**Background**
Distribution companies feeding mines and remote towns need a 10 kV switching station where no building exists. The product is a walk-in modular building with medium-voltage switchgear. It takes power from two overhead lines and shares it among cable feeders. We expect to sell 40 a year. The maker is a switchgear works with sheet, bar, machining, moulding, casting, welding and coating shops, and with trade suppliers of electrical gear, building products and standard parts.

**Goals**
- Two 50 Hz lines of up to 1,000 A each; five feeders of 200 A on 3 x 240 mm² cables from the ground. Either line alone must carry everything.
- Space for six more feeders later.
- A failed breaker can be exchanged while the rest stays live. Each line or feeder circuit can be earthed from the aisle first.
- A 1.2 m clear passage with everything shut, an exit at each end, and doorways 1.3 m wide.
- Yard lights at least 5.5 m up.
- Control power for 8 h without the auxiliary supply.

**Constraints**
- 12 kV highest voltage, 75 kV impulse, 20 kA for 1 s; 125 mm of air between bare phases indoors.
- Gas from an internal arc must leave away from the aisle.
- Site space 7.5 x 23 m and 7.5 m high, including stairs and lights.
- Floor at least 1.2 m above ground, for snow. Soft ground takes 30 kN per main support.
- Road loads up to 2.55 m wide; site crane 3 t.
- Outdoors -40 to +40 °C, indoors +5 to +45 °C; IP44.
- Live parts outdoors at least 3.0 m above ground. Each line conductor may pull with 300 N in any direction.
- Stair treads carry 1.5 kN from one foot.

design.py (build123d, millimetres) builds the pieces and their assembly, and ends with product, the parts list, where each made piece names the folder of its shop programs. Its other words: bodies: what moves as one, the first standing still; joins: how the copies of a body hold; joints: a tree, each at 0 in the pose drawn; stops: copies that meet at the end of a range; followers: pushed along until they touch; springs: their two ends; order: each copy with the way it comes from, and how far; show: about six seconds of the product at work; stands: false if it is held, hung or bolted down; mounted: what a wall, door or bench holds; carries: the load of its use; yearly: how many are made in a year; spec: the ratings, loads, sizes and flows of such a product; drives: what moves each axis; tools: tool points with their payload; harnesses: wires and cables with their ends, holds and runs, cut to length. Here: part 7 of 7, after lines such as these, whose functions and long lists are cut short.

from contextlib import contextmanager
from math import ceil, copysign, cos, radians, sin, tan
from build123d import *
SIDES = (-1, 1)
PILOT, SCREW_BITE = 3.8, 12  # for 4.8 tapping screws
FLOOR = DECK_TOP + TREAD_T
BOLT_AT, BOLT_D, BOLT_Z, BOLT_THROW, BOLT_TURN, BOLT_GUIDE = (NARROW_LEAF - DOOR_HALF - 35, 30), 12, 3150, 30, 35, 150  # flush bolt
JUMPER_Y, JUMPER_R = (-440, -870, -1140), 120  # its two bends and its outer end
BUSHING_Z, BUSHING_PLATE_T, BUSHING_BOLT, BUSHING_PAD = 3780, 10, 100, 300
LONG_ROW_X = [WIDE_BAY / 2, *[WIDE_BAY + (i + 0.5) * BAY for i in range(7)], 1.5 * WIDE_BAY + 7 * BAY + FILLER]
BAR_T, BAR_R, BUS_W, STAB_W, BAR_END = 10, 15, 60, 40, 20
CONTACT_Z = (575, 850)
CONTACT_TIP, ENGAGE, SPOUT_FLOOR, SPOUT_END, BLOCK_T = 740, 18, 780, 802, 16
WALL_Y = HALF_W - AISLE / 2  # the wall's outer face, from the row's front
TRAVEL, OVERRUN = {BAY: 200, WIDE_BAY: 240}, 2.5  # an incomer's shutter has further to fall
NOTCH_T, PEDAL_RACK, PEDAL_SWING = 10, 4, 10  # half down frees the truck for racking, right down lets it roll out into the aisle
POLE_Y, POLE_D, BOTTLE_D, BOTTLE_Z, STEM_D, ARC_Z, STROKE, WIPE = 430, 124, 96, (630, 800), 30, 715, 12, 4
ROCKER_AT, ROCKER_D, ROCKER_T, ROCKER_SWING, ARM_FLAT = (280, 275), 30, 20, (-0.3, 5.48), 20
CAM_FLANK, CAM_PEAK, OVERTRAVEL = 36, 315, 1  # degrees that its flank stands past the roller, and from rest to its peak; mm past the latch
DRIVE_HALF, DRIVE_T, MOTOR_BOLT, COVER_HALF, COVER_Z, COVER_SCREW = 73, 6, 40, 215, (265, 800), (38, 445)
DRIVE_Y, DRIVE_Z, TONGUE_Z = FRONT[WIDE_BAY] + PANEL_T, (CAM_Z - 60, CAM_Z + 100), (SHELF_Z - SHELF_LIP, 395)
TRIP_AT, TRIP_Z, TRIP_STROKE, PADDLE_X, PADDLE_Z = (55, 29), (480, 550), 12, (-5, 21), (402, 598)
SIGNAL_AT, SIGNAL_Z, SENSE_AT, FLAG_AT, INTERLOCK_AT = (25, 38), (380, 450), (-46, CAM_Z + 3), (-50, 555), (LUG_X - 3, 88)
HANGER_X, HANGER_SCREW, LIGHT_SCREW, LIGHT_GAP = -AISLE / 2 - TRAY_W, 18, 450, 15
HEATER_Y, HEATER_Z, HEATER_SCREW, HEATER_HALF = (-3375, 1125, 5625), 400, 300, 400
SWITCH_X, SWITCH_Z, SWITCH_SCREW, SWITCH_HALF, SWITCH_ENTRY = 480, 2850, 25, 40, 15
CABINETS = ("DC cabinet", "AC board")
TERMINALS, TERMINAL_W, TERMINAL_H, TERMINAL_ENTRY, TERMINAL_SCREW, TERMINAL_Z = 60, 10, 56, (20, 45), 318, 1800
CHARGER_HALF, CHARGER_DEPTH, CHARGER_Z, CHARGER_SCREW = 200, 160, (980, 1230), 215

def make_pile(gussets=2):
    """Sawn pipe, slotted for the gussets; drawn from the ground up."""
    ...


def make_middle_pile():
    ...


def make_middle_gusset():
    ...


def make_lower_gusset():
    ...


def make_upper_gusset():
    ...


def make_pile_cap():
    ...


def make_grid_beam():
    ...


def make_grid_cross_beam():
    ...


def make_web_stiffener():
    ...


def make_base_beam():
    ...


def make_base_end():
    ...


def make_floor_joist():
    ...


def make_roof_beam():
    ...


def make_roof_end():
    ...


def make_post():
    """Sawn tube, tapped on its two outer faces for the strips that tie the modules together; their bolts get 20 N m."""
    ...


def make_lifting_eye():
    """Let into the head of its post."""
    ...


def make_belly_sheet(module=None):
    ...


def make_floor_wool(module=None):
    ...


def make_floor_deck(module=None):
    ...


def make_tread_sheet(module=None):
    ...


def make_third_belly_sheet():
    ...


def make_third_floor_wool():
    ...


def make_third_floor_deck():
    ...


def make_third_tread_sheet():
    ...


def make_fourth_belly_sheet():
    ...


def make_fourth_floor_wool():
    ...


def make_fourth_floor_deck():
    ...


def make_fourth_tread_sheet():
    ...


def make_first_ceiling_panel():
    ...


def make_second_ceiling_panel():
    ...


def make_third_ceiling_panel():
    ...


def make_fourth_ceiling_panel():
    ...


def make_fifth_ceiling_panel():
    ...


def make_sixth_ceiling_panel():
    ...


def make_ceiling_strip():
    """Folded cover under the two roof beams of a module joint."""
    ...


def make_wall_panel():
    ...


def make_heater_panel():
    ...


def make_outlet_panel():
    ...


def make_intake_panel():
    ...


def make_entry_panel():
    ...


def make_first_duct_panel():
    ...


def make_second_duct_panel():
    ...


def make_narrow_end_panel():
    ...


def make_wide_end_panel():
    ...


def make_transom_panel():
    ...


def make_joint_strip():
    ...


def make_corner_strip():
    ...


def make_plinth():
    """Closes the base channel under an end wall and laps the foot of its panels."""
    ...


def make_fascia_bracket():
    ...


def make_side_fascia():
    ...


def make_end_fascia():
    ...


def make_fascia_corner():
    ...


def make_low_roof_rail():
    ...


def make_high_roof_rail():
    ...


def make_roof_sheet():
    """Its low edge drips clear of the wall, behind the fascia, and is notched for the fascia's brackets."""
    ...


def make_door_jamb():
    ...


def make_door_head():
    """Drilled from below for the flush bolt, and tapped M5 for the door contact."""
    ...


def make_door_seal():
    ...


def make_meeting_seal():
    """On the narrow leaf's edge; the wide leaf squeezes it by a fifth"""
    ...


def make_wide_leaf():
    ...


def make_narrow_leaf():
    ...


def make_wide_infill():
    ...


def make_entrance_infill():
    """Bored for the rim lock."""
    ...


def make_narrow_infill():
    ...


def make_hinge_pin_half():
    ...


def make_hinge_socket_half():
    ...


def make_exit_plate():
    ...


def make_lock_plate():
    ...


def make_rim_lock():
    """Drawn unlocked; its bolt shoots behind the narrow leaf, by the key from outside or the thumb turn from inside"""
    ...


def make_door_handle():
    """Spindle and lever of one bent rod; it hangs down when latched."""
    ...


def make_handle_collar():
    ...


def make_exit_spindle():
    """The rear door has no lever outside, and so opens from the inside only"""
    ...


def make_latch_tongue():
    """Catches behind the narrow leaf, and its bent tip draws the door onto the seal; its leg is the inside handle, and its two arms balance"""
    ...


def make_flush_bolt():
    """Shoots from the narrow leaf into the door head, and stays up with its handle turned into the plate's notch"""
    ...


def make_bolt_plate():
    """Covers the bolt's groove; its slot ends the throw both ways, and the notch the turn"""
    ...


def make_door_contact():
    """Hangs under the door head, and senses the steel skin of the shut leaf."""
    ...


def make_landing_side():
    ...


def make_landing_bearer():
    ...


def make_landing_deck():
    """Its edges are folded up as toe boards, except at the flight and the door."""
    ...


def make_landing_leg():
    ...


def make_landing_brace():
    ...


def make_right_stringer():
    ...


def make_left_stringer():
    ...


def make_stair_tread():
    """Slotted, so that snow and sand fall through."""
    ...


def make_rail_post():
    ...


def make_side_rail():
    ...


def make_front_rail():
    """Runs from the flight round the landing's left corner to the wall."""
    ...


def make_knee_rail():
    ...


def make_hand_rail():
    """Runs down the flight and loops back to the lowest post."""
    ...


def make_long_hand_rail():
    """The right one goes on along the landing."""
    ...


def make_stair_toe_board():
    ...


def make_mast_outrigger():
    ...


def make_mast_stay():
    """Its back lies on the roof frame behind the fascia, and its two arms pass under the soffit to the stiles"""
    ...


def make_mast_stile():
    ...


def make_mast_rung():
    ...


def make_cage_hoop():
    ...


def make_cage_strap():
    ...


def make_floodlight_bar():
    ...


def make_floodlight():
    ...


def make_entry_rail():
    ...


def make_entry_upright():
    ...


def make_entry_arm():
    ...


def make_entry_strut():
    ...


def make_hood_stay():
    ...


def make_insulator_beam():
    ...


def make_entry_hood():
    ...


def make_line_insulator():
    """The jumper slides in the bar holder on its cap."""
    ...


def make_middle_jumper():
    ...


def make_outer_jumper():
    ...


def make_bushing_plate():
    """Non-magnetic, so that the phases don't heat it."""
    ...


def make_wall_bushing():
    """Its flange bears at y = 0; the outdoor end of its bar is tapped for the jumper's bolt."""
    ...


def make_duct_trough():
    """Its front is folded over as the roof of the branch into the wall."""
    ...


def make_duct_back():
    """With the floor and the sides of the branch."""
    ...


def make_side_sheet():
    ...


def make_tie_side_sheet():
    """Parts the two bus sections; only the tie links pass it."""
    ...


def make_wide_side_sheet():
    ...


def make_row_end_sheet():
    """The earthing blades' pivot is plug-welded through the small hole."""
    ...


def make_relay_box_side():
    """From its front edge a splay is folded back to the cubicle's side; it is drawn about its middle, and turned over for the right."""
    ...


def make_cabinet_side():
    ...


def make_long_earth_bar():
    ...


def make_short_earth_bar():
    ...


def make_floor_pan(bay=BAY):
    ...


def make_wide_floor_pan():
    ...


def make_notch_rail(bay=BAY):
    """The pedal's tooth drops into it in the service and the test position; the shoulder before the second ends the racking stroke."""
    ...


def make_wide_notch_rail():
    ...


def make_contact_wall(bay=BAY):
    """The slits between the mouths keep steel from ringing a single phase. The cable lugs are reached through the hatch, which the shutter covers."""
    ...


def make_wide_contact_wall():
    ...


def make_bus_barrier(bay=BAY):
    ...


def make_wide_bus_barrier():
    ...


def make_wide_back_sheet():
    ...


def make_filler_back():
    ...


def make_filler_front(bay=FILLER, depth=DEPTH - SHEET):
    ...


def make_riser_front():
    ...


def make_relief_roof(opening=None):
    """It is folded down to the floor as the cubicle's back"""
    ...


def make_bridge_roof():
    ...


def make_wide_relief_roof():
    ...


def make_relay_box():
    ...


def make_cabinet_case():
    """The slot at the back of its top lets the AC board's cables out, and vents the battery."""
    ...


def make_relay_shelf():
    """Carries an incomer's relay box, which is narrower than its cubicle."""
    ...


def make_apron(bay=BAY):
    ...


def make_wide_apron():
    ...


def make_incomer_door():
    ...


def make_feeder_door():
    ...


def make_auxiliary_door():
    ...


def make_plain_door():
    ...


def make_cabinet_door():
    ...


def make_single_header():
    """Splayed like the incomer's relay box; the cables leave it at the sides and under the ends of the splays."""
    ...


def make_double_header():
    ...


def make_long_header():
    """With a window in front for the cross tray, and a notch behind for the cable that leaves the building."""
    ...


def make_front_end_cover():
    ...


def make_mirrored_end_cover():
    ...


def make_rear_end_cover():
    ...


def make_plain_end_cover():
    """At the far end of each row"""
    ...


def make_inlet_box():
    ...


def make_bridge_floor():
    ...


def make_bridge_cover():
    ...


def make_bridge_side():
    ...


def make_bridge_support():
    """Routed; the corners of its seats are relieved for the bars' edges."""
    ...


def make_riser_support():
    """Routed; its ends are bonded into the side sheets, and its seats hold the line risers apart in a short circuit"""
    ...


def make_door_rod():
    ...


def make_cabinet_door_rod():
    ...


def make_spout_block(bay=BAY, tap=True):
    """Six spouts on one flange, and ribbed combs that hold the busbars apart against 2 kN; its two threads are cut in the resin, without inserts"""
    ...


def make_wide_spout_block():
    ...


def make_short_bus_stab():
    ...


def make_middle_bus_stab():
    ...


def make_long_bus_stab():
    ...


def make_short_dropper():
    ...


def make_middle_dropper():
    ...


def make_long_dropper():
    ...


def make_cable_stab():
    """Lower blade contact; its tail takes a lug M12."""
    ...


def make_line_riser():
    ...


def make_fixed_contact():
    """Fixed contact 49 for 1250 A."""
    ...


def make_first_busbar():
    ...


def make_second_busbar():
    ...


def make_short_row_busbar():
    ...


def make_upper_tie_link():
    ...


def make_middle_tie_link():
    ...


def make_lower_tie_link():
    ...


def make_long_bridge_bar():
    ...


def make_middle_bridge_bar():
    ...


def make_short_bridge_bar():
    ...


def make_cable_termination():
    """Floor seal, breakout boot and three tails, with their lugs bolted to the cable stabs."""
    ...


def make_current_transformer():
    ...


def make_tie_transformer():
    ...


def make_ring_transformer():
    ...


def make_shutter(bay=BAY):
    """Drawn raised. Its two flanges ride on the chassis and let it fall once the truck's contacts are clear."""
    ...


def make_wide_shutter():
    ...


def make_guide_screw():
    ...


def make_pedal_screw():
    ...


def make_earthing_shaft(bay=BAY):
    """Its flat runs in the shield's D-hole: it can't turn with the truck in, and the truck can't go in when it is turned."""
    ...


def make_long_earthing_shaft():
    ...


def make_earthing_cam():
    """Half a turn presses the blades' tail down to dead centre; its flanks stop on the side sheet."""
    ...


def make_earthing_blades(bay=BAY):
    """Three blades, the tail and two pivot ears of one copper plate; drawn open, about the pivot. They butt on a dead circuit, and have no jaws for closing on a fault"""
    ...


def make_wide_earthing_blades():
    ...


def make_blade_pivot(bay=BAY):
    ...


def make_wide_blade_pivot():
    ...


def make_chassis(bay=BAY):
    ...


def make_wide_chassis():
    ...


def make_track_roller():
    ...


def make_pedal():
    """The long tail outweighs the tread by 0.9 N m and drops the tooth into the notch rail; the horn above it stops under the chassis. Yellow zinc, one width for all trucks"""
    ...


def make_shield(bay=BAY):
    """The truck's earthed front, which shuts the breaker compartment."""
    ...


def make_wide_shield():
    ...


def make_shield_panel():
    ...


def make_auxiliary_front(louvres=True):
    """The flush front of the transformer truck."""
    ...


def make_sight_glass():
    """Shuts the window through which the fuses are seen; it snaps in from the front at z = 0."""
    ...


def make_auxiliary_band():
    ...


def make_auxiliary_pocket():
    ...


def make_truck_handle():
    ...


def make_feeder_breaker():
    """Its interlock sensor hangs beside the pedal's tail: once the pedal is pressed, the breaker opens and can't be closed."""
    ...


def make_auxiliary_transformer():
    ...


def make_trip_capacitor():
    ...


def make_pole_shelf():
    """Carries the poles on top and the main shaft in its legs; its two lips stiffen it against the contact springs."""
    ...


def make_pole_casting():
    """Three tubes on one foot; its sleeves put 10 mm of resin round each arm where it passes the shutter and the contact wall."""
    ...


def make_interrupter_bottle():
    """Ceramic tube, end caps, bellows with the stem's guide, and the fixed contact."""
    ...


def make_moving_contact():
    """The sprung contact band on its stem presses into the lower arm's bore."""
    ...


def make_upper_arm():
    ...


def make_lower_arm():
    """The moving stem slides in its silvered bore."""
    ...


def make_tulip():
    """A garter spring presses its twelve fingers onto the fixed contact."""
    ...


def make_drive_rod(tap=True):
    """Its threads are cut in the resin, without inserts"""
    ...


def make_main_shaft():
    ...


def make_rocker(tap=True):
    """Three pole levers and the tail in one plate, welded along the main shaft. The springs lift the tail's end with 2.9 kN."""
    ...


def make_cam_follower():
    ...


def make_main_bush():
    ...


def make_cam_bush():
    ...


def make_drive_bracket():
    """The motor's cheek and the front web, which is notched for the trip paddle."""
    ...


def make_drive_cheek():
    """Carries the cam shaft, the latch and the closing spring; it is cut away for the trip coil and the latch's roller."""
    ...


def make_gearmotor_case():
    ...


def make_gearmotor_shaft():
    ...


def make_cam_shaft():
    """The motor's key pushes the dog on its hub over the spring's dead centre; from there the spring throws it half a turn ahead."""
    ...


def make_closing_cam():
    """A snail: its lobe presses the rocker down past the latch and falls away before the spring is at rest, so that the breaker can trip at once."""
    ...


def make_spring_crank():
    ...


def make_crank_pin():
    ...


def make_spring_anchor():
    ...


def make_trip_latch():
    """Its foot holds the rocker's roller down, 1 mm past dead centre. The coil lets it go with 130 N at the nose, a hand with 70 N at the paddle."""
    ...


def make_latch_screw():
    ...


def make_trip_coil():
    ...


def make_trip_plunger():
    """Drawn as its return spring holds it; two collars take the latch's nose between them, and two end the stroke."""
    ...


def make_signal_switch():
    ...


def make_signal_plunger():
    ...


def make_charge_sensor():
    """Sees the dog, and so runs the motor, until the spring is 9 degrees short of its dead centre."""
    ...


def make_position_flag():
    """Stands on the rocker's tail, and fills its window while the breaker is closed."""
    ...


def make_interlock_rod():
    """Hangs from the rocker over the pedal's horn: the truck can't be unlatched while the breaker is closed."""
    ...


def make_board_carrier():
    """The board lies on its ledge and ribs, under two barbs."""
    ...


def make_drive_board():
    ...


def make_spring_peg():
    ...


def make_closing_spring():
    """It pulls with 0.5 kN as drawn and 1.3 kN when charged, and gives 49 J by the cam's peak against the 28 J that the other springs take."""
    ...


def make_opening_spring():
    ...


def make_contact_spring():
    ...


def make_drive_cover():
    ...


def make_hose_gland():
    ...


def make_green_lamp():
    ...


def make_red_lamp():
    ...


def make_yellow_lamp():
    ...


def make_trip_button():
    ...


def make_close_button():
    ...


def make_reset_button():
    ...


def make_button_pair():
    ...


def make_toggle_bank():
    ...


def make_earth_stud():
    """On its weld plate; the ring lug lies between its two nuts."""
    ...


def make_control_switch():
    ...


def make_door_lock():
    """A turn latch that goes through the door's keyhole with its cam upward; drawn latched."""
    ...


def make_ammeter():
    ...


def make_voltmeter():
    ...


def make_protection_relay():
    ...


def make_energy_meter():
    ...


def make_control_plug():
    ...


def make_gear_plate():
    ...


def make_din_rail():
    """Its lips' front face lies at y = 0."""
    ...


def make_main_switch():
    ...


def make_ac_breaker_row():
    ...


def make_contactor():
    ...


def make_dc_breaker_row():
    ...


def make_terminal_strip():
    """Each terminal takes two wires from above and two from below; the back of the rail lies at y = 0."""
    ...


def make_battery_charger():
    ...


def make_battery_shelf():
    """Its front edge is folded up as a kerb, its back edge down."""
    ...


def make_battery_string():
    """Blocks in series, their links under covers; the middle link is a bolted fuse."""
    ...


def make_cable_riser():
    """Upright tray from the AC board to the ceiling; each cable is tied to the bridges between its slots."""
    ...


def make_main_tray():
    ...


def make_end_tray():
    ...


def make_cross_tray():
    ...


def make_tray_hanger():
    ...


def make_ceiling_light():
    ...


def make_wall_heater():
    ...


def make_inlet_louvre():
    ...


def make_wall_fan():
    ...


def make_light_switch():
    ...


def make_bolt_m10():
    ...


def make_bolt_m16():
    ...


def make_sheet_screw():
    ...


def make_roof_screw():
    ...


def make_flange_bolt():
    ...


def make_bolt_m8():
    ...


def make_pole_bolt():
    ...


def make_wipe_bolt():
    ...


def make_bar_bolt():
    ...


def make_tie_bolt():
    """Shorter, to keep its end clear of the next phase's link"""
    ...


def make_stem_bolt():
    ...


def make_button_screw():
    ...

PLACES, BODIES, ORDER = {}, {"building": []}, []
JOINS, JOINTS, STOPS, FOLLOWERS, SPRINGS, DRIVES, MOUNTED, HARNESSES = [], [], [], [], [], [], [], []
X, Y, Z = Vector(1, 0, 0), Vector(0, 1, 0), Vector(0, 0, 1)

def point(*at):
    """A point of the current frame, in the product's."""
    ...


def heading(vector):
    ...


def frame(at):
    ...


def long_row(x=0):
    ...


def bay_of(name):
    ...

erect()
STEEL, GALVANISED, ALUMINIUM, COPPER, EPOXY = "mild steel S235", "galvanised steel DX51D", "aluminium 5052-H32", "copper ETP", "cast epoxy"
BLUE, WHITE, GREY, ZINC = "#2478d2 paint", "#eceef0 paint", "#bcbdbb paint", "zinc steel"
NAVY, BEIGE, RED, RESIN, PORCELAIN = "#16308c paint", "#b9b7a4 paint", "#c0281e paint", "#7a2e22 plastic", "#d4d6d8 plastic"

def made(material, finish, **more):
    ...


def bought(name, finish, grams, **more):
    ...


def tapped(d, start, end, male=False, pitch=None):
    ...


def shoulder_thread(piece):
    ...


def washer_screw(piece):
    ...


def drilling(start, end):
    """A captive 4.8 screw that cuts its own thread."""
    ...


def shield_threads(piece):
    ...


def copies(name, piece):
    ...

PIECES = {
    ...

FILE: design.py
    "Gearmotor shaft": bought("worm gear motor 220 V DC 120 W, 8 rpm, 70 N m", "steel", 280, material="steel C45"),
    "Cam shaft": made("steel C45", "blackened steel"),
    "Trip latch": made("case-hardening steel 16MnCr5", "blackened steel"),
    "Latch screw": made("free-cutting steel 11SMnPb30", ZINC, threads=[shoulder_thread("Latch screw")]),
    "Trip coil": bought("trip solenoid 220 V DC 1100 W for pulses, 300 N over 12 mm, with return spring and captive screws", "black paint", 1150, threads=shield_threads("Trip coil")),
    "Trip plunger": bought("trip solenoid 220 V DC 1100 W for pulses, 300 N over 12 mm, with return spring and captive screws", "steel", 120, material="steel C45"),
    "Signal switch": bought("auxiliary changeover switch 250 V DC 2 A, sprung plunger 25 mm, with captive screws", "dark grey plastic", 140, threads=shield_threads("Signal switch")),
    "Signal plunger": bought("auxiliary changeover switch 250 V DC 2 A, sprung plunger 25 mm, with captive screws", "steel", 40, material="steel C45"),
    "Charge sensor": bought("inductive switch with relay output, 24 to 250 V 2 W, stud M8", "#e08a1e plastic", 60, threads=[tapped(8, *[(SENSE_AT[0], DRIVE_Y + y, SENSE_AT[1]) for y in (DRIVE_T, 0.5)], male=True)]),
    "Position flag": made(STEEL, RED),
    "Interlock rod": made(STEEL, ZINC),
    "Board carrier": bought("snap-in carrier for a board 160 x 100, with captive screws", "#3c8a4a plastic", 90, material="PA6 V0", threads=shield_threads("Board carrier")),
    "Drive board": made("FR4", "#1c6a38 plastic"),
    "Closing cam": made("steel C45", "blackened steel"),
    "Spring crank": made("steel C45", "blackened steel"),
    "Crank pin": made("steel C45", "blackened steel"),
    "Spring anchor": made(STEEL, BEIGE),
    "Spring peg": made(STEEL, NAVY),
    "Closing spring": made("spring steel", "blackened steel"),
    "Opening spring": made("spring steel", "blackened steel"),
    "Contact spring": made("spring steel", "blackened steel"),
    "Drive cover": made(STEEL, BEIGE),
    "Hose gland": bought("snap-in cable gland for a hole M32", "#8c8e90 plastic", 45, material="PA6"),
    "Green lamp": bought("snap-in pilot lamp 22 mm, green, 220 V 1 W", "#2fa04a plastic", 25),
    "Red lamp": bought("snap-in pilot lamp 22 mm, red, 220 V 1 W", "#e0283c plastic", 25),
    "Yellow lamp": bought("snap-in pilot lamp 22 mm, yellow, 220 V 1 W", "#e6d24a plastic", 25),
    "Trip button": bought("snap-in push button 22 mm, red, 220 V 6 A", "#8c1c1c plastic", 40),
    "Close button": bought("snap-in push button 22 mm, green, 220 V 6 A", "#1c5c34 plastic", 40),
    "Reset button": bought("snap-in push button 22 mm, black, 220 V 6 A", "black plastic", 35),
    "Button pair": bought("snap-in on-off station with two push buttons 22 mm, 220 V 6 A", "#3a1c1c plastic", 110),
    "Toggle bank": bought("snap-in bank of four selector switches 22 mm, 220 V 6 A", "dark grey plastic", 220),
    "Earth stud": bought("coppered weld stud M6 x 16 with two serrated flange nuts", "copper", 11, material=STEEL),
    "Control switch": bought("snap-in cam switch 22 mm, 220 V 10 A", "black plastic", 140),
    "Door lock": bought("one-piece quarter-turn cabinet latch, bayonet fit", "dark grey plastic", 22, material="PA6"),
    "Ammeter": bought("panel ammeter 96 x 96, 5 A", "black plastic", 260, inside="white plastic"),
    "Voltmeter": bought("moving-iron panel voltmeter 96 x 96, 300 V", "black plastic", 260, inside="white plastic"),
    "Protection relay": bought("feeder protection relay 220 V DC 10 W, 5 A inputs", "#8fa8cc plastic", 3000),
    "Energy meter": bought("three-phase energy meter 100 V 5 A 2 W", "#d8d8d0 plastic", 1500),
    "Control plug": bought("heavy-duty connector 16-pole 250 V 16 A, hood on snap-in base", "#8a8676 plastic", 320),
    "Gear plate": made(GALVANISED, ZINC),
    "DIN rail": bought("top-hat rail 35 x 7.5, cut to 580", ZINC, 200, material=STEEL),
    "Main switch": bought("three-pole main circuit breaker 400 V C40, clip-on", "light grey plastic", 360, material="PA6 V0"),
    "AC breaker row": bought("ten single-pole circuit breakers 230 V, 7 x C16 and 3 x C6, on a three-phase comb, clip-on", "light grey plastic", 1250, material="PA6 V0"),
    "Contactor": bought("three-pole installation contactor 400 V 25 A, coil 230 V 4 W, clip-on", "light grey plastic", 380, material="PA6 V0"),
    "DC breaker row": bought("six two-pole circuit breakers 250 V DC, C20, C16, 3 x C10 and C2, on a comb, clip-on", "light grey plastic", 1500, material="PA6 V0"),
    "Terminal strip": bought("strip of 60 four-wire terminals 10 mm2 800 V on its rail, with bridges and self-drilling screws", "#8c8e90 plastic", 1700, material="PA6 V0", threads=[drilling((s * TERMINAL_SCREW, 0, 0), (s * TERMINAL_SCREW, SCREW_BITE, 0)) for s in SIDES]),
    "Battery charger": bought("battery charger 230 V to 220 V DC 10 A, losses 180 W, with self-drilling screws", "#d8d8d0 paint", 9500, threads=[drilling((s * CHARGER_SCREW, 0, CHARGER_Z[1] - 40), (s * CHARGER_SCREW, SCREW_BITE, CHARGER_Z[1] - 40)) for s in SIDES]),
    "Battery shelf": made(STEEL, BEIGE),
    "Battery string": bought("sealed lead-acid battery 108 V 18 Ah, nine blocks with links, covers and a link fuse 25 A 250 V DC", "dark grey plastic", 50000),
    "Cable riser": made(GALVANISED, ZINC),
    "Main tray": made(GALVANISED, ZINC),
    "End tray": made(GALVANISED, ZINC),
    "Cross tray": made(GALVANISED, ZINC),
    "Tray hanger": bought("tray hanger strap 25 x 3 with self-drilling ceiling screw", ZINC, 420, material=STEEL, threads=[drilling((-HANGER_SCREW, 0, 0), (-HANGER_SCREW, 0, 16))]),
    "Ceiling light": bought("batten luminaire 230 V 2 x 36 W IP65 with self-drilling screws", "white plastic", 2600, threads=[drilling((s * LIGHT_SCREW, 0, 0), (s * LIGHT_SCREW, 0, 16)) for s in SIDES]),
    "Wall heater": bought("wall convector 230 V 2000 W with thermostat, thermal cut-out and self-drilling screws", WHITE, 6000, threads=[drilling((s * HEATER_SCREW, 0, 0), (s * HEATER_SCREW, -16, 0)) for s in SIDES]),
    "Wall fan": bought("wall fan 450 mm, 230 V 400 W, 2880 m3/h at 100 Pa, with thermostat, guard, rain louvre, 0.8 mm mesh and draught flaps", WHITE, 20000),
    "Inlet louvre": bought("weather louvre 540 x 540 with wall sleeve, 0.8 mm mesh and draught flaps", WHITE, 7000, material="aluminium 6063-T6"),
    "Light switch": bought("surface light switch 230 V 10 A IP44 with self-drilling screws", "white plastic", 120, threads=[drilling((s * SWITCH_SCREW, 0, 0), (s * SWITCH_SCREW, -SCREW_BITE, 0)) for s in SIDES]),
    "Bolt M10": {"bought": "ISO4017 M10x20"},
    "Bolt M16": {"bought": "ISO4017 M16x30"},
    "Sheet screw": {"bought": "TAPPING 4.8x16"},
    "Roof screw": bought("roofing screw 4.8 x 19 with bonded sealing washer 14", ZINC, 5, material="cold-heading steel C10C", threads=[drilling((0, 0, 0), (0, 0, -16))]),
    "Flange bolt": {"bought": "ISO4017 M10x25"},
    "Bolt M8": {"bought": "ISO4017 M8x20"},
    "Pole bolt": {"bought": "ISO4017 M10x30"},
    "Wipe bolt": {"bought": "ISO4017 M10x90"},
    "Bar bolt": washer_screw("Bar bolt"),
    "Tie bolt": washer_screw("Tie bolt"),
    "Stem bolt": washer_screw("Stem bolt"),
    "Button screw": {"bought": "ISO7380 M5x8"},
}

if __name__ == "__main__":
    assembly = Compound(children=[
        *copies("Pile", make_pile()),  # Pile
        *copies("Middle pile", make_middle_pile()),  # Middle pile
        *copies("Middle gusset", make_middle_gusset()),  # Middle gusset
        *copies("Lower gusset", make_lower_gusset()),  # Lower gusset
        *copies("Upper gusset", make_upper_gusset()),  # Upper gusset
        *copies("Pile cap", make_pile_cap()),  # Pile cap
        *copies("Grid beam", make_grid_beam()),  # Grid beam
        *copies("Grid cross beam", make_grid_cross_beam()),  # Grid cross beam
        *copies("Web stiffener", make_web_stiffener()),  # Web stiffener
        *copies("Base beam", make_base_beam()),  # Base beam
        *copies("Base end", make_base_end()),  # Base end
        *copies("Floor joist", make_floor_joist()),  # Floor joist
        *copies("Roof beam", make_roof_beam()),  # Roof beam
        *copies("Roof end", make_roof_end()),  # Roof end
        *copies("Post", make_post()),  # Post
        *copies("Lifting eye", make_lifting_eye()),  # Lifting eye
        *copies("Belly sheet", make_belly_sheet()),  # Belly sheet
        *copies("Floor wool", make_floor_wool()),  # Floor wool
        *copies("Floor deck", make_floor_deck()),  # Floor deck
        *copies("Tread sheet", make_tread_sheet()),  # Tread sheet
        *copies("Third belly sheet", make_third_belly_sheet()),  # Third belly sheet
        *copies("Third floor wool", make_third_floor_wool()),  # Third floor wool
        *copies("Third floor deck", make_third_floor_deck()),  # Third floor deck
        *copies("Third tread sheet", make_third_tread_sheet()),  # Third tread sheet
        *copies("Fourth belly sheet", make_fourth_belly_sheet()),  # Fourth belly sheet
        *copies("Fourth floor wool", make_fourth_floor_wool()),  # Fourth floor wool
        *copies("Fourth floor deck", make_fourth_floor_deck()),  # Fourth floor deck
        *copies("Fourth tread sheet", make_fourth_tread_sheet()),  # Fourth tread sheet
        *copies("First ceiling panel", make_first_ceiling_panel()),  # First ceiling panel
        *copies("Second ceiling panel", make_second_ceiling_panel()),  # Second ceiling panel
        *copies("Third ceiling panel", make_third_ceiling_panel()),  # Third ceiling panel
        *copies("Fourth ceiling panel", make_fourth_ceiling_panel()),  # Fourth ceiling panel
        *copies("Fifth ceiling panel", make_fifth_ceiling_panel()),  # Fifth ceiling panel
        *copies("Sixth ceiling panel", make_sixth_ceiling_panel()),  # Sixth ceiling panel
        *copies("Ceiling strip", make_ceiling_strip()),  # Ceiling strip
        *copies("Wall panel", make_wall_panel()),  # Wall panel
        *copies("Heater panel", make_heater_panel()),  # Heater panel
        *copies("Outlet panel", make_outlet_panel()),  # Outlet panel
        *copies("Intake panel", make_intake_panel()),  # Intake panel
        *copies("Entry panel", make_entry_panel()),  # Entry panel
        *copies("First duct panel", make_first_duct_panel()),  # First duct panel
        *copies("Second duct panel", make_second_duct_panel()),  # Second duct panel
        *copies("Narrow end panel", make_narrow_end_panel()),  # Narrow end panel
        *copies("Wide end panel", make_wide_end_panel()),  # Wide end panel
        *copies("Transom panel", make_transom_panel()),  # Transom panel
        *copies("Joint strip", make_joint_strip()),  # Joint strip
        *copies("Corner strip", make_corner_strip()),  # Corner strip
        *copies("Plinth", make_plinth()),  # Plinth
        *copies("Fascia bracket", make_fascia_bracket()),  # Fascia bracket
        *copies("Side fascia", make_side_fascia()),  # Side fascia
        *copies("End fascia", make_end_fascia()),  # End fascia
        *copies("Fascia corner", make_fascia_corner()),  # Fascia corner
        *copies("Low roof rail", make_low_roof_rail()),  # Low roof rail
        *copies("High roof rail", make_high_roof_rail()),  # High roof rail
        *copies("Roof sheet", make_roof_sheet()),  # Roof sheet
        *copies("Door jamb", make_door_jamb()),  # Door jamb
        *copies("Door head", make_door_head()),  # Door head
        *copies("Door seal", make_door_seal()),  # Door seal
        *copies("Meeting seal", make_meeting_seal()),  # Meeting seal
        *copies("Wide leaf", make_wide_leaf()),  # Wide leaf
        *copies("Narrow leaf", make_narrow_leaf()),  # Narrow leaf
        *copies("Wide infill", make_wide_infill()),  # Wide infill
        *copies("Entrance infill", make_entrance_infill()),  # Entrance infill
        *copies("Narrow infill", make_narrow_infill()),  # Narrow infill
        *copies("Hinge pin half", make_hinge_pin_half()),  # Hinge pin half
        *copies("Hinge socket half", make_hinge_socket_half()),  # Hinge socket half
        *copies("Exit plate", make_exit_plate()),  # Exit plate
        *copies("Lock plate", make_lock_plate()),  # Lock plate
        *copies("Rim lock", make_rim_lock()),  # Rim lock
        *copies("Door handle", make_door_handle()),  # Door handle
        *copies("Handle collar", make_handle_collar()),  # Handle collar
        *copies("Exit spindle", make_exit_spindle()),  # Exit spindle
        *copies("Latch tongue", make_latch_tongue()),  # Latch tongue
        *copies("Flush bolt", make_flush_bolt()),  # Flush bolt
        *copies("Bolt plate", make_bolt_plate()),  # Bolt plate
        *copies("Door contact", make_door_contact()),  # Door contact
        *copies("Landing side", make_landing_side()),  # Landing side
        *copies("Landing bearer", make_landing_bearer()),  # Landing bearer
        *copies("Landing deck", make_landing_deck()),  # Landing deck
        *copies("Landing leg", make_landing_leg()),  # Landing leg
        *copies("Landing brace", make_landing_brace()),  # Landing brace
        *copies("Right stringer", make_right_stringer()),  # Right stringer
        *copies("Left stringer", make_left_stringer()),  # Left stringer
        *copies("Stair tread", make_stair_tread()),  # Stair tread
        *copies("Rail post", make_rail_post()),  # Rail post
        *copies("Side rail", make_side_rail()),  # Side rail
        *copies("Front rail", make_front_rail()),  # Front rail
        *copies("Knee rail", make_knee_rail()),  # Knee rail
        *copies("Hand rail", make_hand_rail()),  # Hand rail
        *copies("Long hand rail", make_long_hand_rail()),  # Long hand rail
        *copies("Stair toe board", make_stair_toe_board()),  # Stair toe board
        *copies("Mast outrigger", make_mast_outrigger()),  # Mast outrigger
        *copies("Mast stay", make_mast_stay()),  # Mast stay
        *copies("Mast stile", make_mast_stile()),  # Mast stile
        *copies("Mast rung", make_mast_rung()),  # Mast rung
        *copies("Cage hoop", make_cage_hoop()),  # Cage hoop
        *copies("Cage strap", make_cage_strap()),  # Cage strap
        *copies("Floodlight bar", make_floodlight_bar()),  # Floodlight bar
        *copies("Floodlight", make_floodlight()),  # Floodlight
        *copies("Entry rail", make_entry_rail()),  # Entry rail
        *copies("Entry upright", make_entry_upright()),  # Entry upright
        *copies("Entry arm", make_entry_arm()),  # Entry arm
        *copies("Entry strut", make_entry_strut()),  # Entry strut
        *copies("Hood stay", make_hood_stay()),  # Hood stay
        *copies("Insulator beam", make_insulator_beam()),  # Insulator beam
        *copies("Entry hood", make_entry_hood()),  # Entry hood
        *copies("Line insulator", make_line_insulator()),  # Line insulator
        *copies("Middle jumper", make_middle_jumper()),  # Middle jumper
        *copies("Outer jumper", make_outer_jumper()),  # Outer jumper
        *copies("Bushing plate", make_bushing_plate()),  # Bushing plate
        *copies("Wall bushing", make_wall_bushing()),  # Wall bushing
        *copies("Duct trough", make_duct_trough()),  # Duct trough
        *copies("Duct back", make_duct_back()),  # Duct back
        *copies("Side sheet", make_side_sheet()),  # Side sheet
        *copies("Tie side sheet", make_tie_side_sheet()),  # Tie side sheet
        *copies("Wide side sheet", make_wide_side_sheet()),  # Wide side sheet
        *copies("Row end sheet", make_row_end_sheet()),  # Row end sheet
        *copies("Relay box side", make_relay_box_side()),  # Relay box side
        *copies("Cabinet side", make_cabinet_side()),  # Cabinet side
        *copies("Long earth bar", make_long_earth_bar()),  # Long earth bar
        *copies("Short earth bar", make_short_earth_bar()),  # Short earth bar
        *copies("Floor pan", make_floor_pan()),  # Floor pan
        *copies("Wide floor pan", make_wide_floor_pan()),  # Wide floor pan
        *copies("Notch rail", make_notch_rail()),  # Notch rail
        *copies("Wide notch rail", make_wide_notch_rail()),  # Wide notch rail
        *copies("Contact wall", make_contact_wall()),  # Contact wall
        *copies("Wide contact wall", make_wide_contact_wall()),  # Wide contact wall
        *copies("Bus barrier", make_bus_barrier()),  # Bus barrier
        *copies("Wide bus barrier", make_wide_bus_barrier()),  # Wide bus barrier
        *copies("Wide back sheet", make_wide_back_sheet()),  # Wide back sheet
        *copies("Filler back", make_filler_back()),  # Filler back
        *copies("Filler front", make_filler_front()),  # Filler front
        *copies("Riser front", make_riser_front()),  # Riser front
        *copies("Relief roof", make_relief_roof()),  # Relief roof
        *copies("Bridge roof", make_bridge_roof()),  # Bridge roof
        *copies("Wide relief roof", make_wide_relief_roof()),  # Wide relief roof
        *copies("Relay box", make_relay_box()),  # Relay box
        *copies("Cabinet case", make_cabinet_case()),  # Cabinet case
        *copies("Relay shelf", make_relay_shelf()),  # Relay shelf
        *copies("Apron", make_apron()),  # Apron
        *copies("Wide apron", make_wide_apron()),  # Wide apron
        *copies("Incomer door", make_incomer_door()),  # Incomer door
        *copies("Feeder door", make_feeder_door()),  # Feeder door
        *copies("Auxiliary door", make_auxiliary_door()),  # Auxiliary door
        *copies("Plain door", make_plain_door()),  # Plain door
        *copies("Cabinet door", make_cabinet_door()),  # Cabinet door
        *copies("Single header", make_single_header()),  # Single header
        *copies("Double header", make_double_header()),  # Double header
        *copies("Long header", make_long_header()),  # Long header
        *copies("Front end cover", make_front_end_cover()),  # Front end cover
        *copies("Mirrored end cover", make_mirrored_end_cover()),  # Mirrored end cover
        *copies("Rear end cover", make_rear_end_cover()),  # Rear end cover
        *copies("Plain end cover", make_plain_end_cover()),  # Plain end cover
        *copies("Inlet box", make_inlet_box()),  # Inlet box
        *copies("Bridge floor", make_bridge_floor()),  # Bridge floor
        *copies("Bridge cover", make_bridge_cover()),  # Bridge cover
        *copies("Bridge side", make_bridge_side()),  # Bridge side
        *copies("Bridge support", make_bridge_support()),  # Bridge support
        *copies("Riser support", make_riser_support()),  # Riser support
        *copies("Door rod", make_door_rod()),  # Door rod
        *copies("Cabinet door rod", make_cabinet_door_rod()),  # Cabinet door rod
        *copies("Spout block", make_spout_block()),  # Spout block
        *copies("Wide spout block", make_wide_spout_block()),  # Wide spout block
        *copies("Short bus stab", make_short_bus_stab()),  # Short bus stab
        *copies("Middle bus stab", make_middle_bus_stab()),  # Middle bus stab
        *copies("Long bus stab", make_long_bus_stab()),  # Long bus stab
        *copies("Short dropper", make_short_dropper()),  # Short dropper
        *copies("Middle dropper", make_middle_dropper()),  # Middle dropper
        *copies("Long dropper", make_long_dropper()),  # Long dropper
        *copies("Cable stab", make_cable_stab()),  # Cable stab
        *copies("Line riser", make_line_riser()),  # Line riser
        *copies("Fixed contact", make_fixed_contact()),  # Fixed contact
        *copies("First busbar", make_first_busbar()),  # First busbar
        *copies("Second busbar", make_second_busbar()),  # Second busbar
        *copies("Short row busbar", make_short_row_busbar()),  # Short row busbar
        *copies("Upper tie link", make_upper_tie_link()),  # Upper tie link
        *copies("Middle tie link", make_middle_tie_link()),  # Middle tie link
        *copies("Lower tie link", make_lower_tie_link()),  # Lower tie link
        *copies("Long bridge bar", make_long_bridge_bar()),  # Long bridge bar
        *copies("Middle bridge bar", make_middle_bridge_bar()),  # Middle bridge bar
        *copies("Short bridge bar", make_short_bridge_bar()),  # Short bridge bar
        *copies("Current transformer", make_current_transformer()),  # Current transformer
        *copies("Tie transformer", make_tie_transformer()),  # Tie transformer
        *copies("Ring transformer", make_ring_transformer()),  # Ring transformer
        *copies("Cable termination", make_cable_termination()),  # Cable termination
        *copies("Shutter", make_shutter()),  # Shutter
        *copies("Wide shutter", make_wide_shutter()),  # Wide shutter
        *copies("Guide screw", make_guide_screw()),  # Guide screw
        *copies("Pedal screw", make_pedal_screw()),  # Pedal screw
        *copies("Earthing shaft", make_earthing_shaft()),  # Earthing shaft
        *copies("Long earthing shaft", make_long_earthing_shaft()),  # Long earthing shaft
        *copies("Earthing cam", make_earthing_cam()),  # Earthing cam
        *copies("Earthing blades", make_earthing_blades()),  # Earthing blades
        *copies("Wide earthing blades", make_wide_earthing_blades()),  # Wide earthing blades
        *copies("Blade pivot", make_blade_pivot()),  # Blade pivot
        *copies("Wide blade pivot", make_wide_blade_pivot()),  # Wide blade pivot
        *copies("Chassis", make_chassis()),  # Chassis
        *copies("Wide chassis", make_wide_chassis()),  # Wide chassis
        *copies("Track roller", make_track_roller()),  # Track roller
        *copies("Pedal", make_pedal()),  # Pedal
        *copies("Shield", make_shield()),  # Shield
        *copies("Wide shield", make_wide_shield()),  # Wide shield
        *copies("Shield panel", make_shield_panel()),  # Shield panel
        *copies("Auxiliary front", make_auxiliary_front()),  # Auxiliary front
        *copies("Sight glass", make_sight_glass()),  # Sight glass
        *copies("Auxiliary band", make_auxiliary_band()),  # Auxiliary band
        *copies("Auxiliary pocket", make_auxiliary_pocket()),  # Auxiliary pocket
        *copies("Truck handle", make_truck_handle()),  # Truck handle
        *copies("Feeder breaker", make_feeder_breaker()),  # Feeder breaker
        *copies("Auxiliary transformer", make_auxiliary_transformer()),  # Auxiliary transformer
        *copies("Trip capacitor", make_trip_capacitor()),  # Trip capacitor
        *copies("Pole shelf", make_pole_shelf()),  # Pole shelf
        *copies("Pole casting", make_pole_casting()),  # Pole casting
        *copies("Interrupter bottle", make_interrupter_bottle()),  # Interrupter bottle
        *copies("Moving contact", make_moving_contact()),  # Moving contact
        *copies("Upper arm", make_upper_arm()),  # Upper arm
        *copies("Lower arm", make_lower_arm()),  # Lower arm
        *copies("Tulip", make_tulip()),  # Tulip
        *copies("Drive rod", make_drive_rod()),  # Drive rod
        *copies("Main shaft", make_main_shaft()),  # Main shaft
        *copies("Rocker", make_rocker()),  # Rocker
        *copies("Cam follower", make_cam_follower()),  # Cam follower
        *copies("Main bush", make_main_bush()),  # Main bush
        *copies("Cam bush", make_cam_bush()),  # Cam bush
        *copies("Drive bracket", make_drive_bracket()),  # Drive bracket
        *copies("Drive cheek", make_drive_cheek()),  # Drive cheek
        *copies("Gearmotor case", make_gearmotor_case()),  # Gearmotor case
        *copies("Gearmotor shaft", make_gearmotor_shaft()),  # Gearmotor shaft
        *copies("Cam shaft", make_cam_shaft()),  # Cam shaft
        *copies("Trip latch", make_trip_latch()),  # Trip latch
        *copies("Latch screw", make_latch_screw()),  # Latch screw
        *copies("Trip coil", make_trip_coil()),  # Trip coil
        *copies("Trip plunger", make_trip_plunger()),  # Trip plunger
        *copies("Signal switch", make_signal_switch()),  # Signal switch
        *copies("Signal plunger", make_signal_plunger()),  # Signal plunger
        *copies("Charge sensor", make_charge_sensor()),  # Charge sensor
        *copies("Position flag", make_position_flag()),  # Position flag
        *copies("Interlock rod", make_interlock_rod()),  # Interlock rod
        *copies("Board carrier", make_board_carrier()),  # Board carrier
        *copies("Drive board", make_drive_board()),  # Drive board
        *copies("Closing cam", make_closing_cam()),  # Closing cam
        *copies("Spring crank", make_spring_crank()),  # Spring crank
        *copies("Crank pin", make_crank_pin()),  # Crank pin
        *copies("Spring anchor", make_spring_anchor()),  # Spring anchor
        *copies("Spring peg", make_spring_peg()),  # Spring peg
        *copies("Closing spring", make_closing_spring()),  # Closing spring
        *copies("Opening spring", make_opening_spring()),  # Opening spring
        *copies("Contact spring", make_contact_spring()),  # Contact spring
        *copies("Drive cover", make_drive_cover()),  # Drive cover
        *copies("Hose gland", make_hose_gland()),  # Hose gland
        *copies("Green lamp", make_green_lamp()),  # Green lamp
        *copies("Red lamp", make_red_lamp()),  # Red lamp
        *copies("Yellow lamp", make_yellow_lamp()),  # Yellow lamp
        *copies("Trip button", make_trip_button()),  # Trip button
        *copies("Close button", make_close_button()),  # Close button
        *copies("Reset button", make_reset_button()),  # Reset button
        *copies("Button pair", make_button_pair()),  # Button pair
        *copies("Toggle bank", make_toggle_bank()),  # Toggle bank
        *copies("Earth stud", make_earth_stud()),  # Earth stud
        *copies("Control switch", make_control_switch()),  # Control switch
        *copies("Door lock", make_door_lock()),  # Door lock
        *copies("Ammeter", make_ammeter()),  # Ammeter
        *copies("Voltmeter", make_voltmeter()),  # Voltmeter
        *copies("Protection relay", make_protection_relay()),  # Protection relay
        *copies("Energy meter", make_energy_meter()),  # Energy meter
        *copies("Control plug", make_control_plug()),  # Control plug
        *copies("Gear plate", make_gear_plate()),  # Gear plate
        *copies("DIN rail", make_din_rail()),  # DIN rail
        *copies("Main switch", make_main_switch()),  # Main switch
        *copies("AC breaker row", make_ac_breaker_row()),  # AC breaker row
        *copies("Contactor", make_contactor()),  # Contactor
        *copies("DC breaker row", make_dc_breaker_row()),  # DC breaker row
        *copies("Terminal strip", make_terminal_strip()),  # Terminal strip
        *copies("Battery charger", make_battery_charger()),  # Battery charger
        *copies("Battery shelf", make_battery_shelf()),  # Battery shelf
        *copies("Battery string", make_battery_string()),  # Battery string
        *copies("Cable riser", make_cable_riser()),  # Cable riser
        *copies("Main tray", make_main_tray()),  # Main tray
        *copies("End tray", make_end_tray()),  # End tray
        *copies("Cross tray", make_cross_tray()),  # Cross tray
        *copies("Tray hanger", make_tray_hanger()),  # Tray hanger
        *copies("Ceiling light", make_ceiling_light()),  # Ceiling light
        *copies("Wall heater", make_wall_heater()),  # Wall heater
        *copies("Wall fan", make_wall_fan()),  # Wall fan
        *copies("Inlet louvre", make_inlet_louvre()),  # Inlet louvre
        *copies("Light switch", make_light_switch()),  # Light switch
        *copies("Bolt M10", make_bolt_m10()),  # Bolt M10
        *copies("Bolt M16", make_bolt_m16()),  # Bolt M16
        *copies("Sheet screw", make_sheet_screw()),  # Sheet screw
        *copies("Roof screw", make_roof_screw()),  # Roof screw
        *copies("Flange bolt", make_flange_bolt()),  # Flange bolt
        *copies("Bolt M8", make_bolt_m8()),  # Bolt M8
        *copies("Pole bolt", make_pole_bolt()),  # Pole bolt
        *copies("Wipe bolt", make_wipe_bolt()),  # Wipe bolt
        *copies("Bar bolt", make_bar_bolt()),  # Bar bolt
        *copies("Tie bolt", make_tie_bolt()),  # Tie bolt
        *copies("Stem bolt", make_stem_bolt()),  # Stem bolt
        *copies("Button screw", make_button_screw()),  # Button screw
    ])

# Supplies, their loads and conductors
#   10 kV 50 Hz 1250 A, two overhead lines: jumper, wall bushing, line riser, incomer breaker and busbars, all copper 60 x 10;
#     then bus stab, feeder breaker and cable stab, 40 x 10, to five feeder cables 3 x 240.
#   400/230 V 36 A, auxiliary transformer to the AC board in 10 mm2: 12 floodlights 400 W, 3 heaters 2 kW and the battery charger
#     in 2.5 mm2; 8 lights 72 W and the fan in 1.5 mm2.
#   220 V DC 10 A, charger and battery (a fuse 25 A in each string), by a ring of 10 x 2.5 to each relay box: relays, meters and lamps in the door's loom, 1 mm2;
#     the contacts of the outer doors in 2 x 0.75.
#   5 A from each current transformer to relay, meter or ammeter in 2.5 mm2; 100 V for the meters in the ring.
# Loads on the trucks, each through its two control hoses
#   Incomer: the left hose feeds the drive board, which runs the gear motor 120 W and charges the capacitors of the trip coil;
#     the right one brings the orders to close and trip, and takes back the breaker's position.
#   Feeder and tie: magnetic actuator by the left hose, position contacts by the right one.
# Earthing: blades to housing in 120 mm2, cable screens in 25 mm2, instrument doors in 2.5 mm2; housings are welded to the earth bar and the deck.
WORKED = ("incomer 1", "feeder 1", "feeder 5")

SHOW = [
    {"move": {"front handle": 90, "rear handle": 90, "front bolt.turn": BOLT_TURN, "rear bolt.turn": BOLT_TURN, "incomer 1 trip": TRIP_STROKE, "incomer 2 trip": TRIP_STROKE}, "seconds": 0.6},
    {"move": {"front bolt.slide": BOLT_THROW, "rear bolt.slide": BOLT_THROW, "incomer 1 rocker": ROCKER_SWING[1], "incomer 2 rocker": ROCKER_SWING[1]}, "seconds": 1},
    {"move": {"front wide leaf": 100, "rear wide leaf": 100, "incomer 2 drive": 170, **{f"{name} pedal": PEDAL_RACK for name in WORKED}}, "seconds": 1.2},
    {"move": {"front narrow leaf": 100, "rear narrow leaf": 100, "incomer 2 drive": CAM_PEAK, **{f"{name} truck": TRAVEL[bay_of(name)] for name in WORKED}}, "seconds": 1.5},
    {"move": {f"{name} {part}": to for name in WORKED for part, to in (("pedal", 0), ("earthing shaft", 180))} | {f"{name} lock": 90 for name in WORKED + CABINETS} | {"incomer 2 trip": 0},
     "seconds": 1.2},
    {"move": {"incomer 2 drive": 360, **{f"{name} door": 100 for name in WORKED + CABINETS}}, "seconds": 1.2},
]

with frame(long_row(LONG_ROW_X[0])):
    TOOLS = [{"on": "Moving contact-2", "at": point(0, POLE_Y, ARC_Z), "payload_kg": 0},
             {"on": "Tulip-4", "at": point(0, CONTACT_TIP + ENGAGE, CONTACT_Z[1]), "payload_kg": 0}]
    MATES = [["Fixed contact-1", "fixed contact 49"], ["Tulip-1", "tulip 49"],
             ["Incomer door-1", "cutout 96"], ["Ammeter-1", "meter 96"],
             ["Incomer door-1", "22 mm hole"], ["Green lamp-1", "22 mm device"],
             ["Drive cover-1", "gland hole M32"], ["DIN rail-2", "DIN rail"], ["Main switch-1", "DIN foot"],
             ["Middle jumper-1", "bar end 60", point(0, WALL_Y - JUMPER_Y[2] - 2 * BAR_END, BUSHING_Z - FLOOR + 1.5 * BAR_T), heading(Z)]]

product = {
    "name": "Modular 10 kV switchgear building",
    "yearly": 40,
    "pieces": {name: entry if "bought" in entry else {"folder": name.lower().replace(" ", "_"), **entry} for name, entry in PIECES.items()},
    "bodies": BODIES,
    "joins": JOINS,
    "joints": JOINTS,
    "stops": STOPS,
    "followers": FOLLOWERS,
    "springs": SPRINGS,
    "drives": DRIVES,
    "tools": TOOLS,
    "harnesses": HARNESSES,
    "order": ORDER,
    "show": SHOW,
    "carries": [{"on": ["Landing deck-1"], "newtons": 4000}, {"on": ["Stair tread-3"], "newtons": 1500}],
    "stands": False,
    "mounted": MOUNTED,
    "spec": {
        "size": [6710, 20800, 6650],
        "grams": 22_000_000,  # an estimate, with piles, grid, stairs and masts; there is no oil
        "volts": 10_000, "amps": 1250, "hz": 50, "ka": 20, "bil_kv": 75, "watts_lost": 5000, "cooling": "AN", "ip": "IP44",
        "hot": {f"Wall heater-{n + 1}": 85 for n in range(len(HEATER_Y))},
        "mates": MATES,
        "swap": {"pull": [-1, 0, 0], "grip": "Truck handle-1", "release": "incomer 1 pedal", "live": False, "tools": False},
    },
}
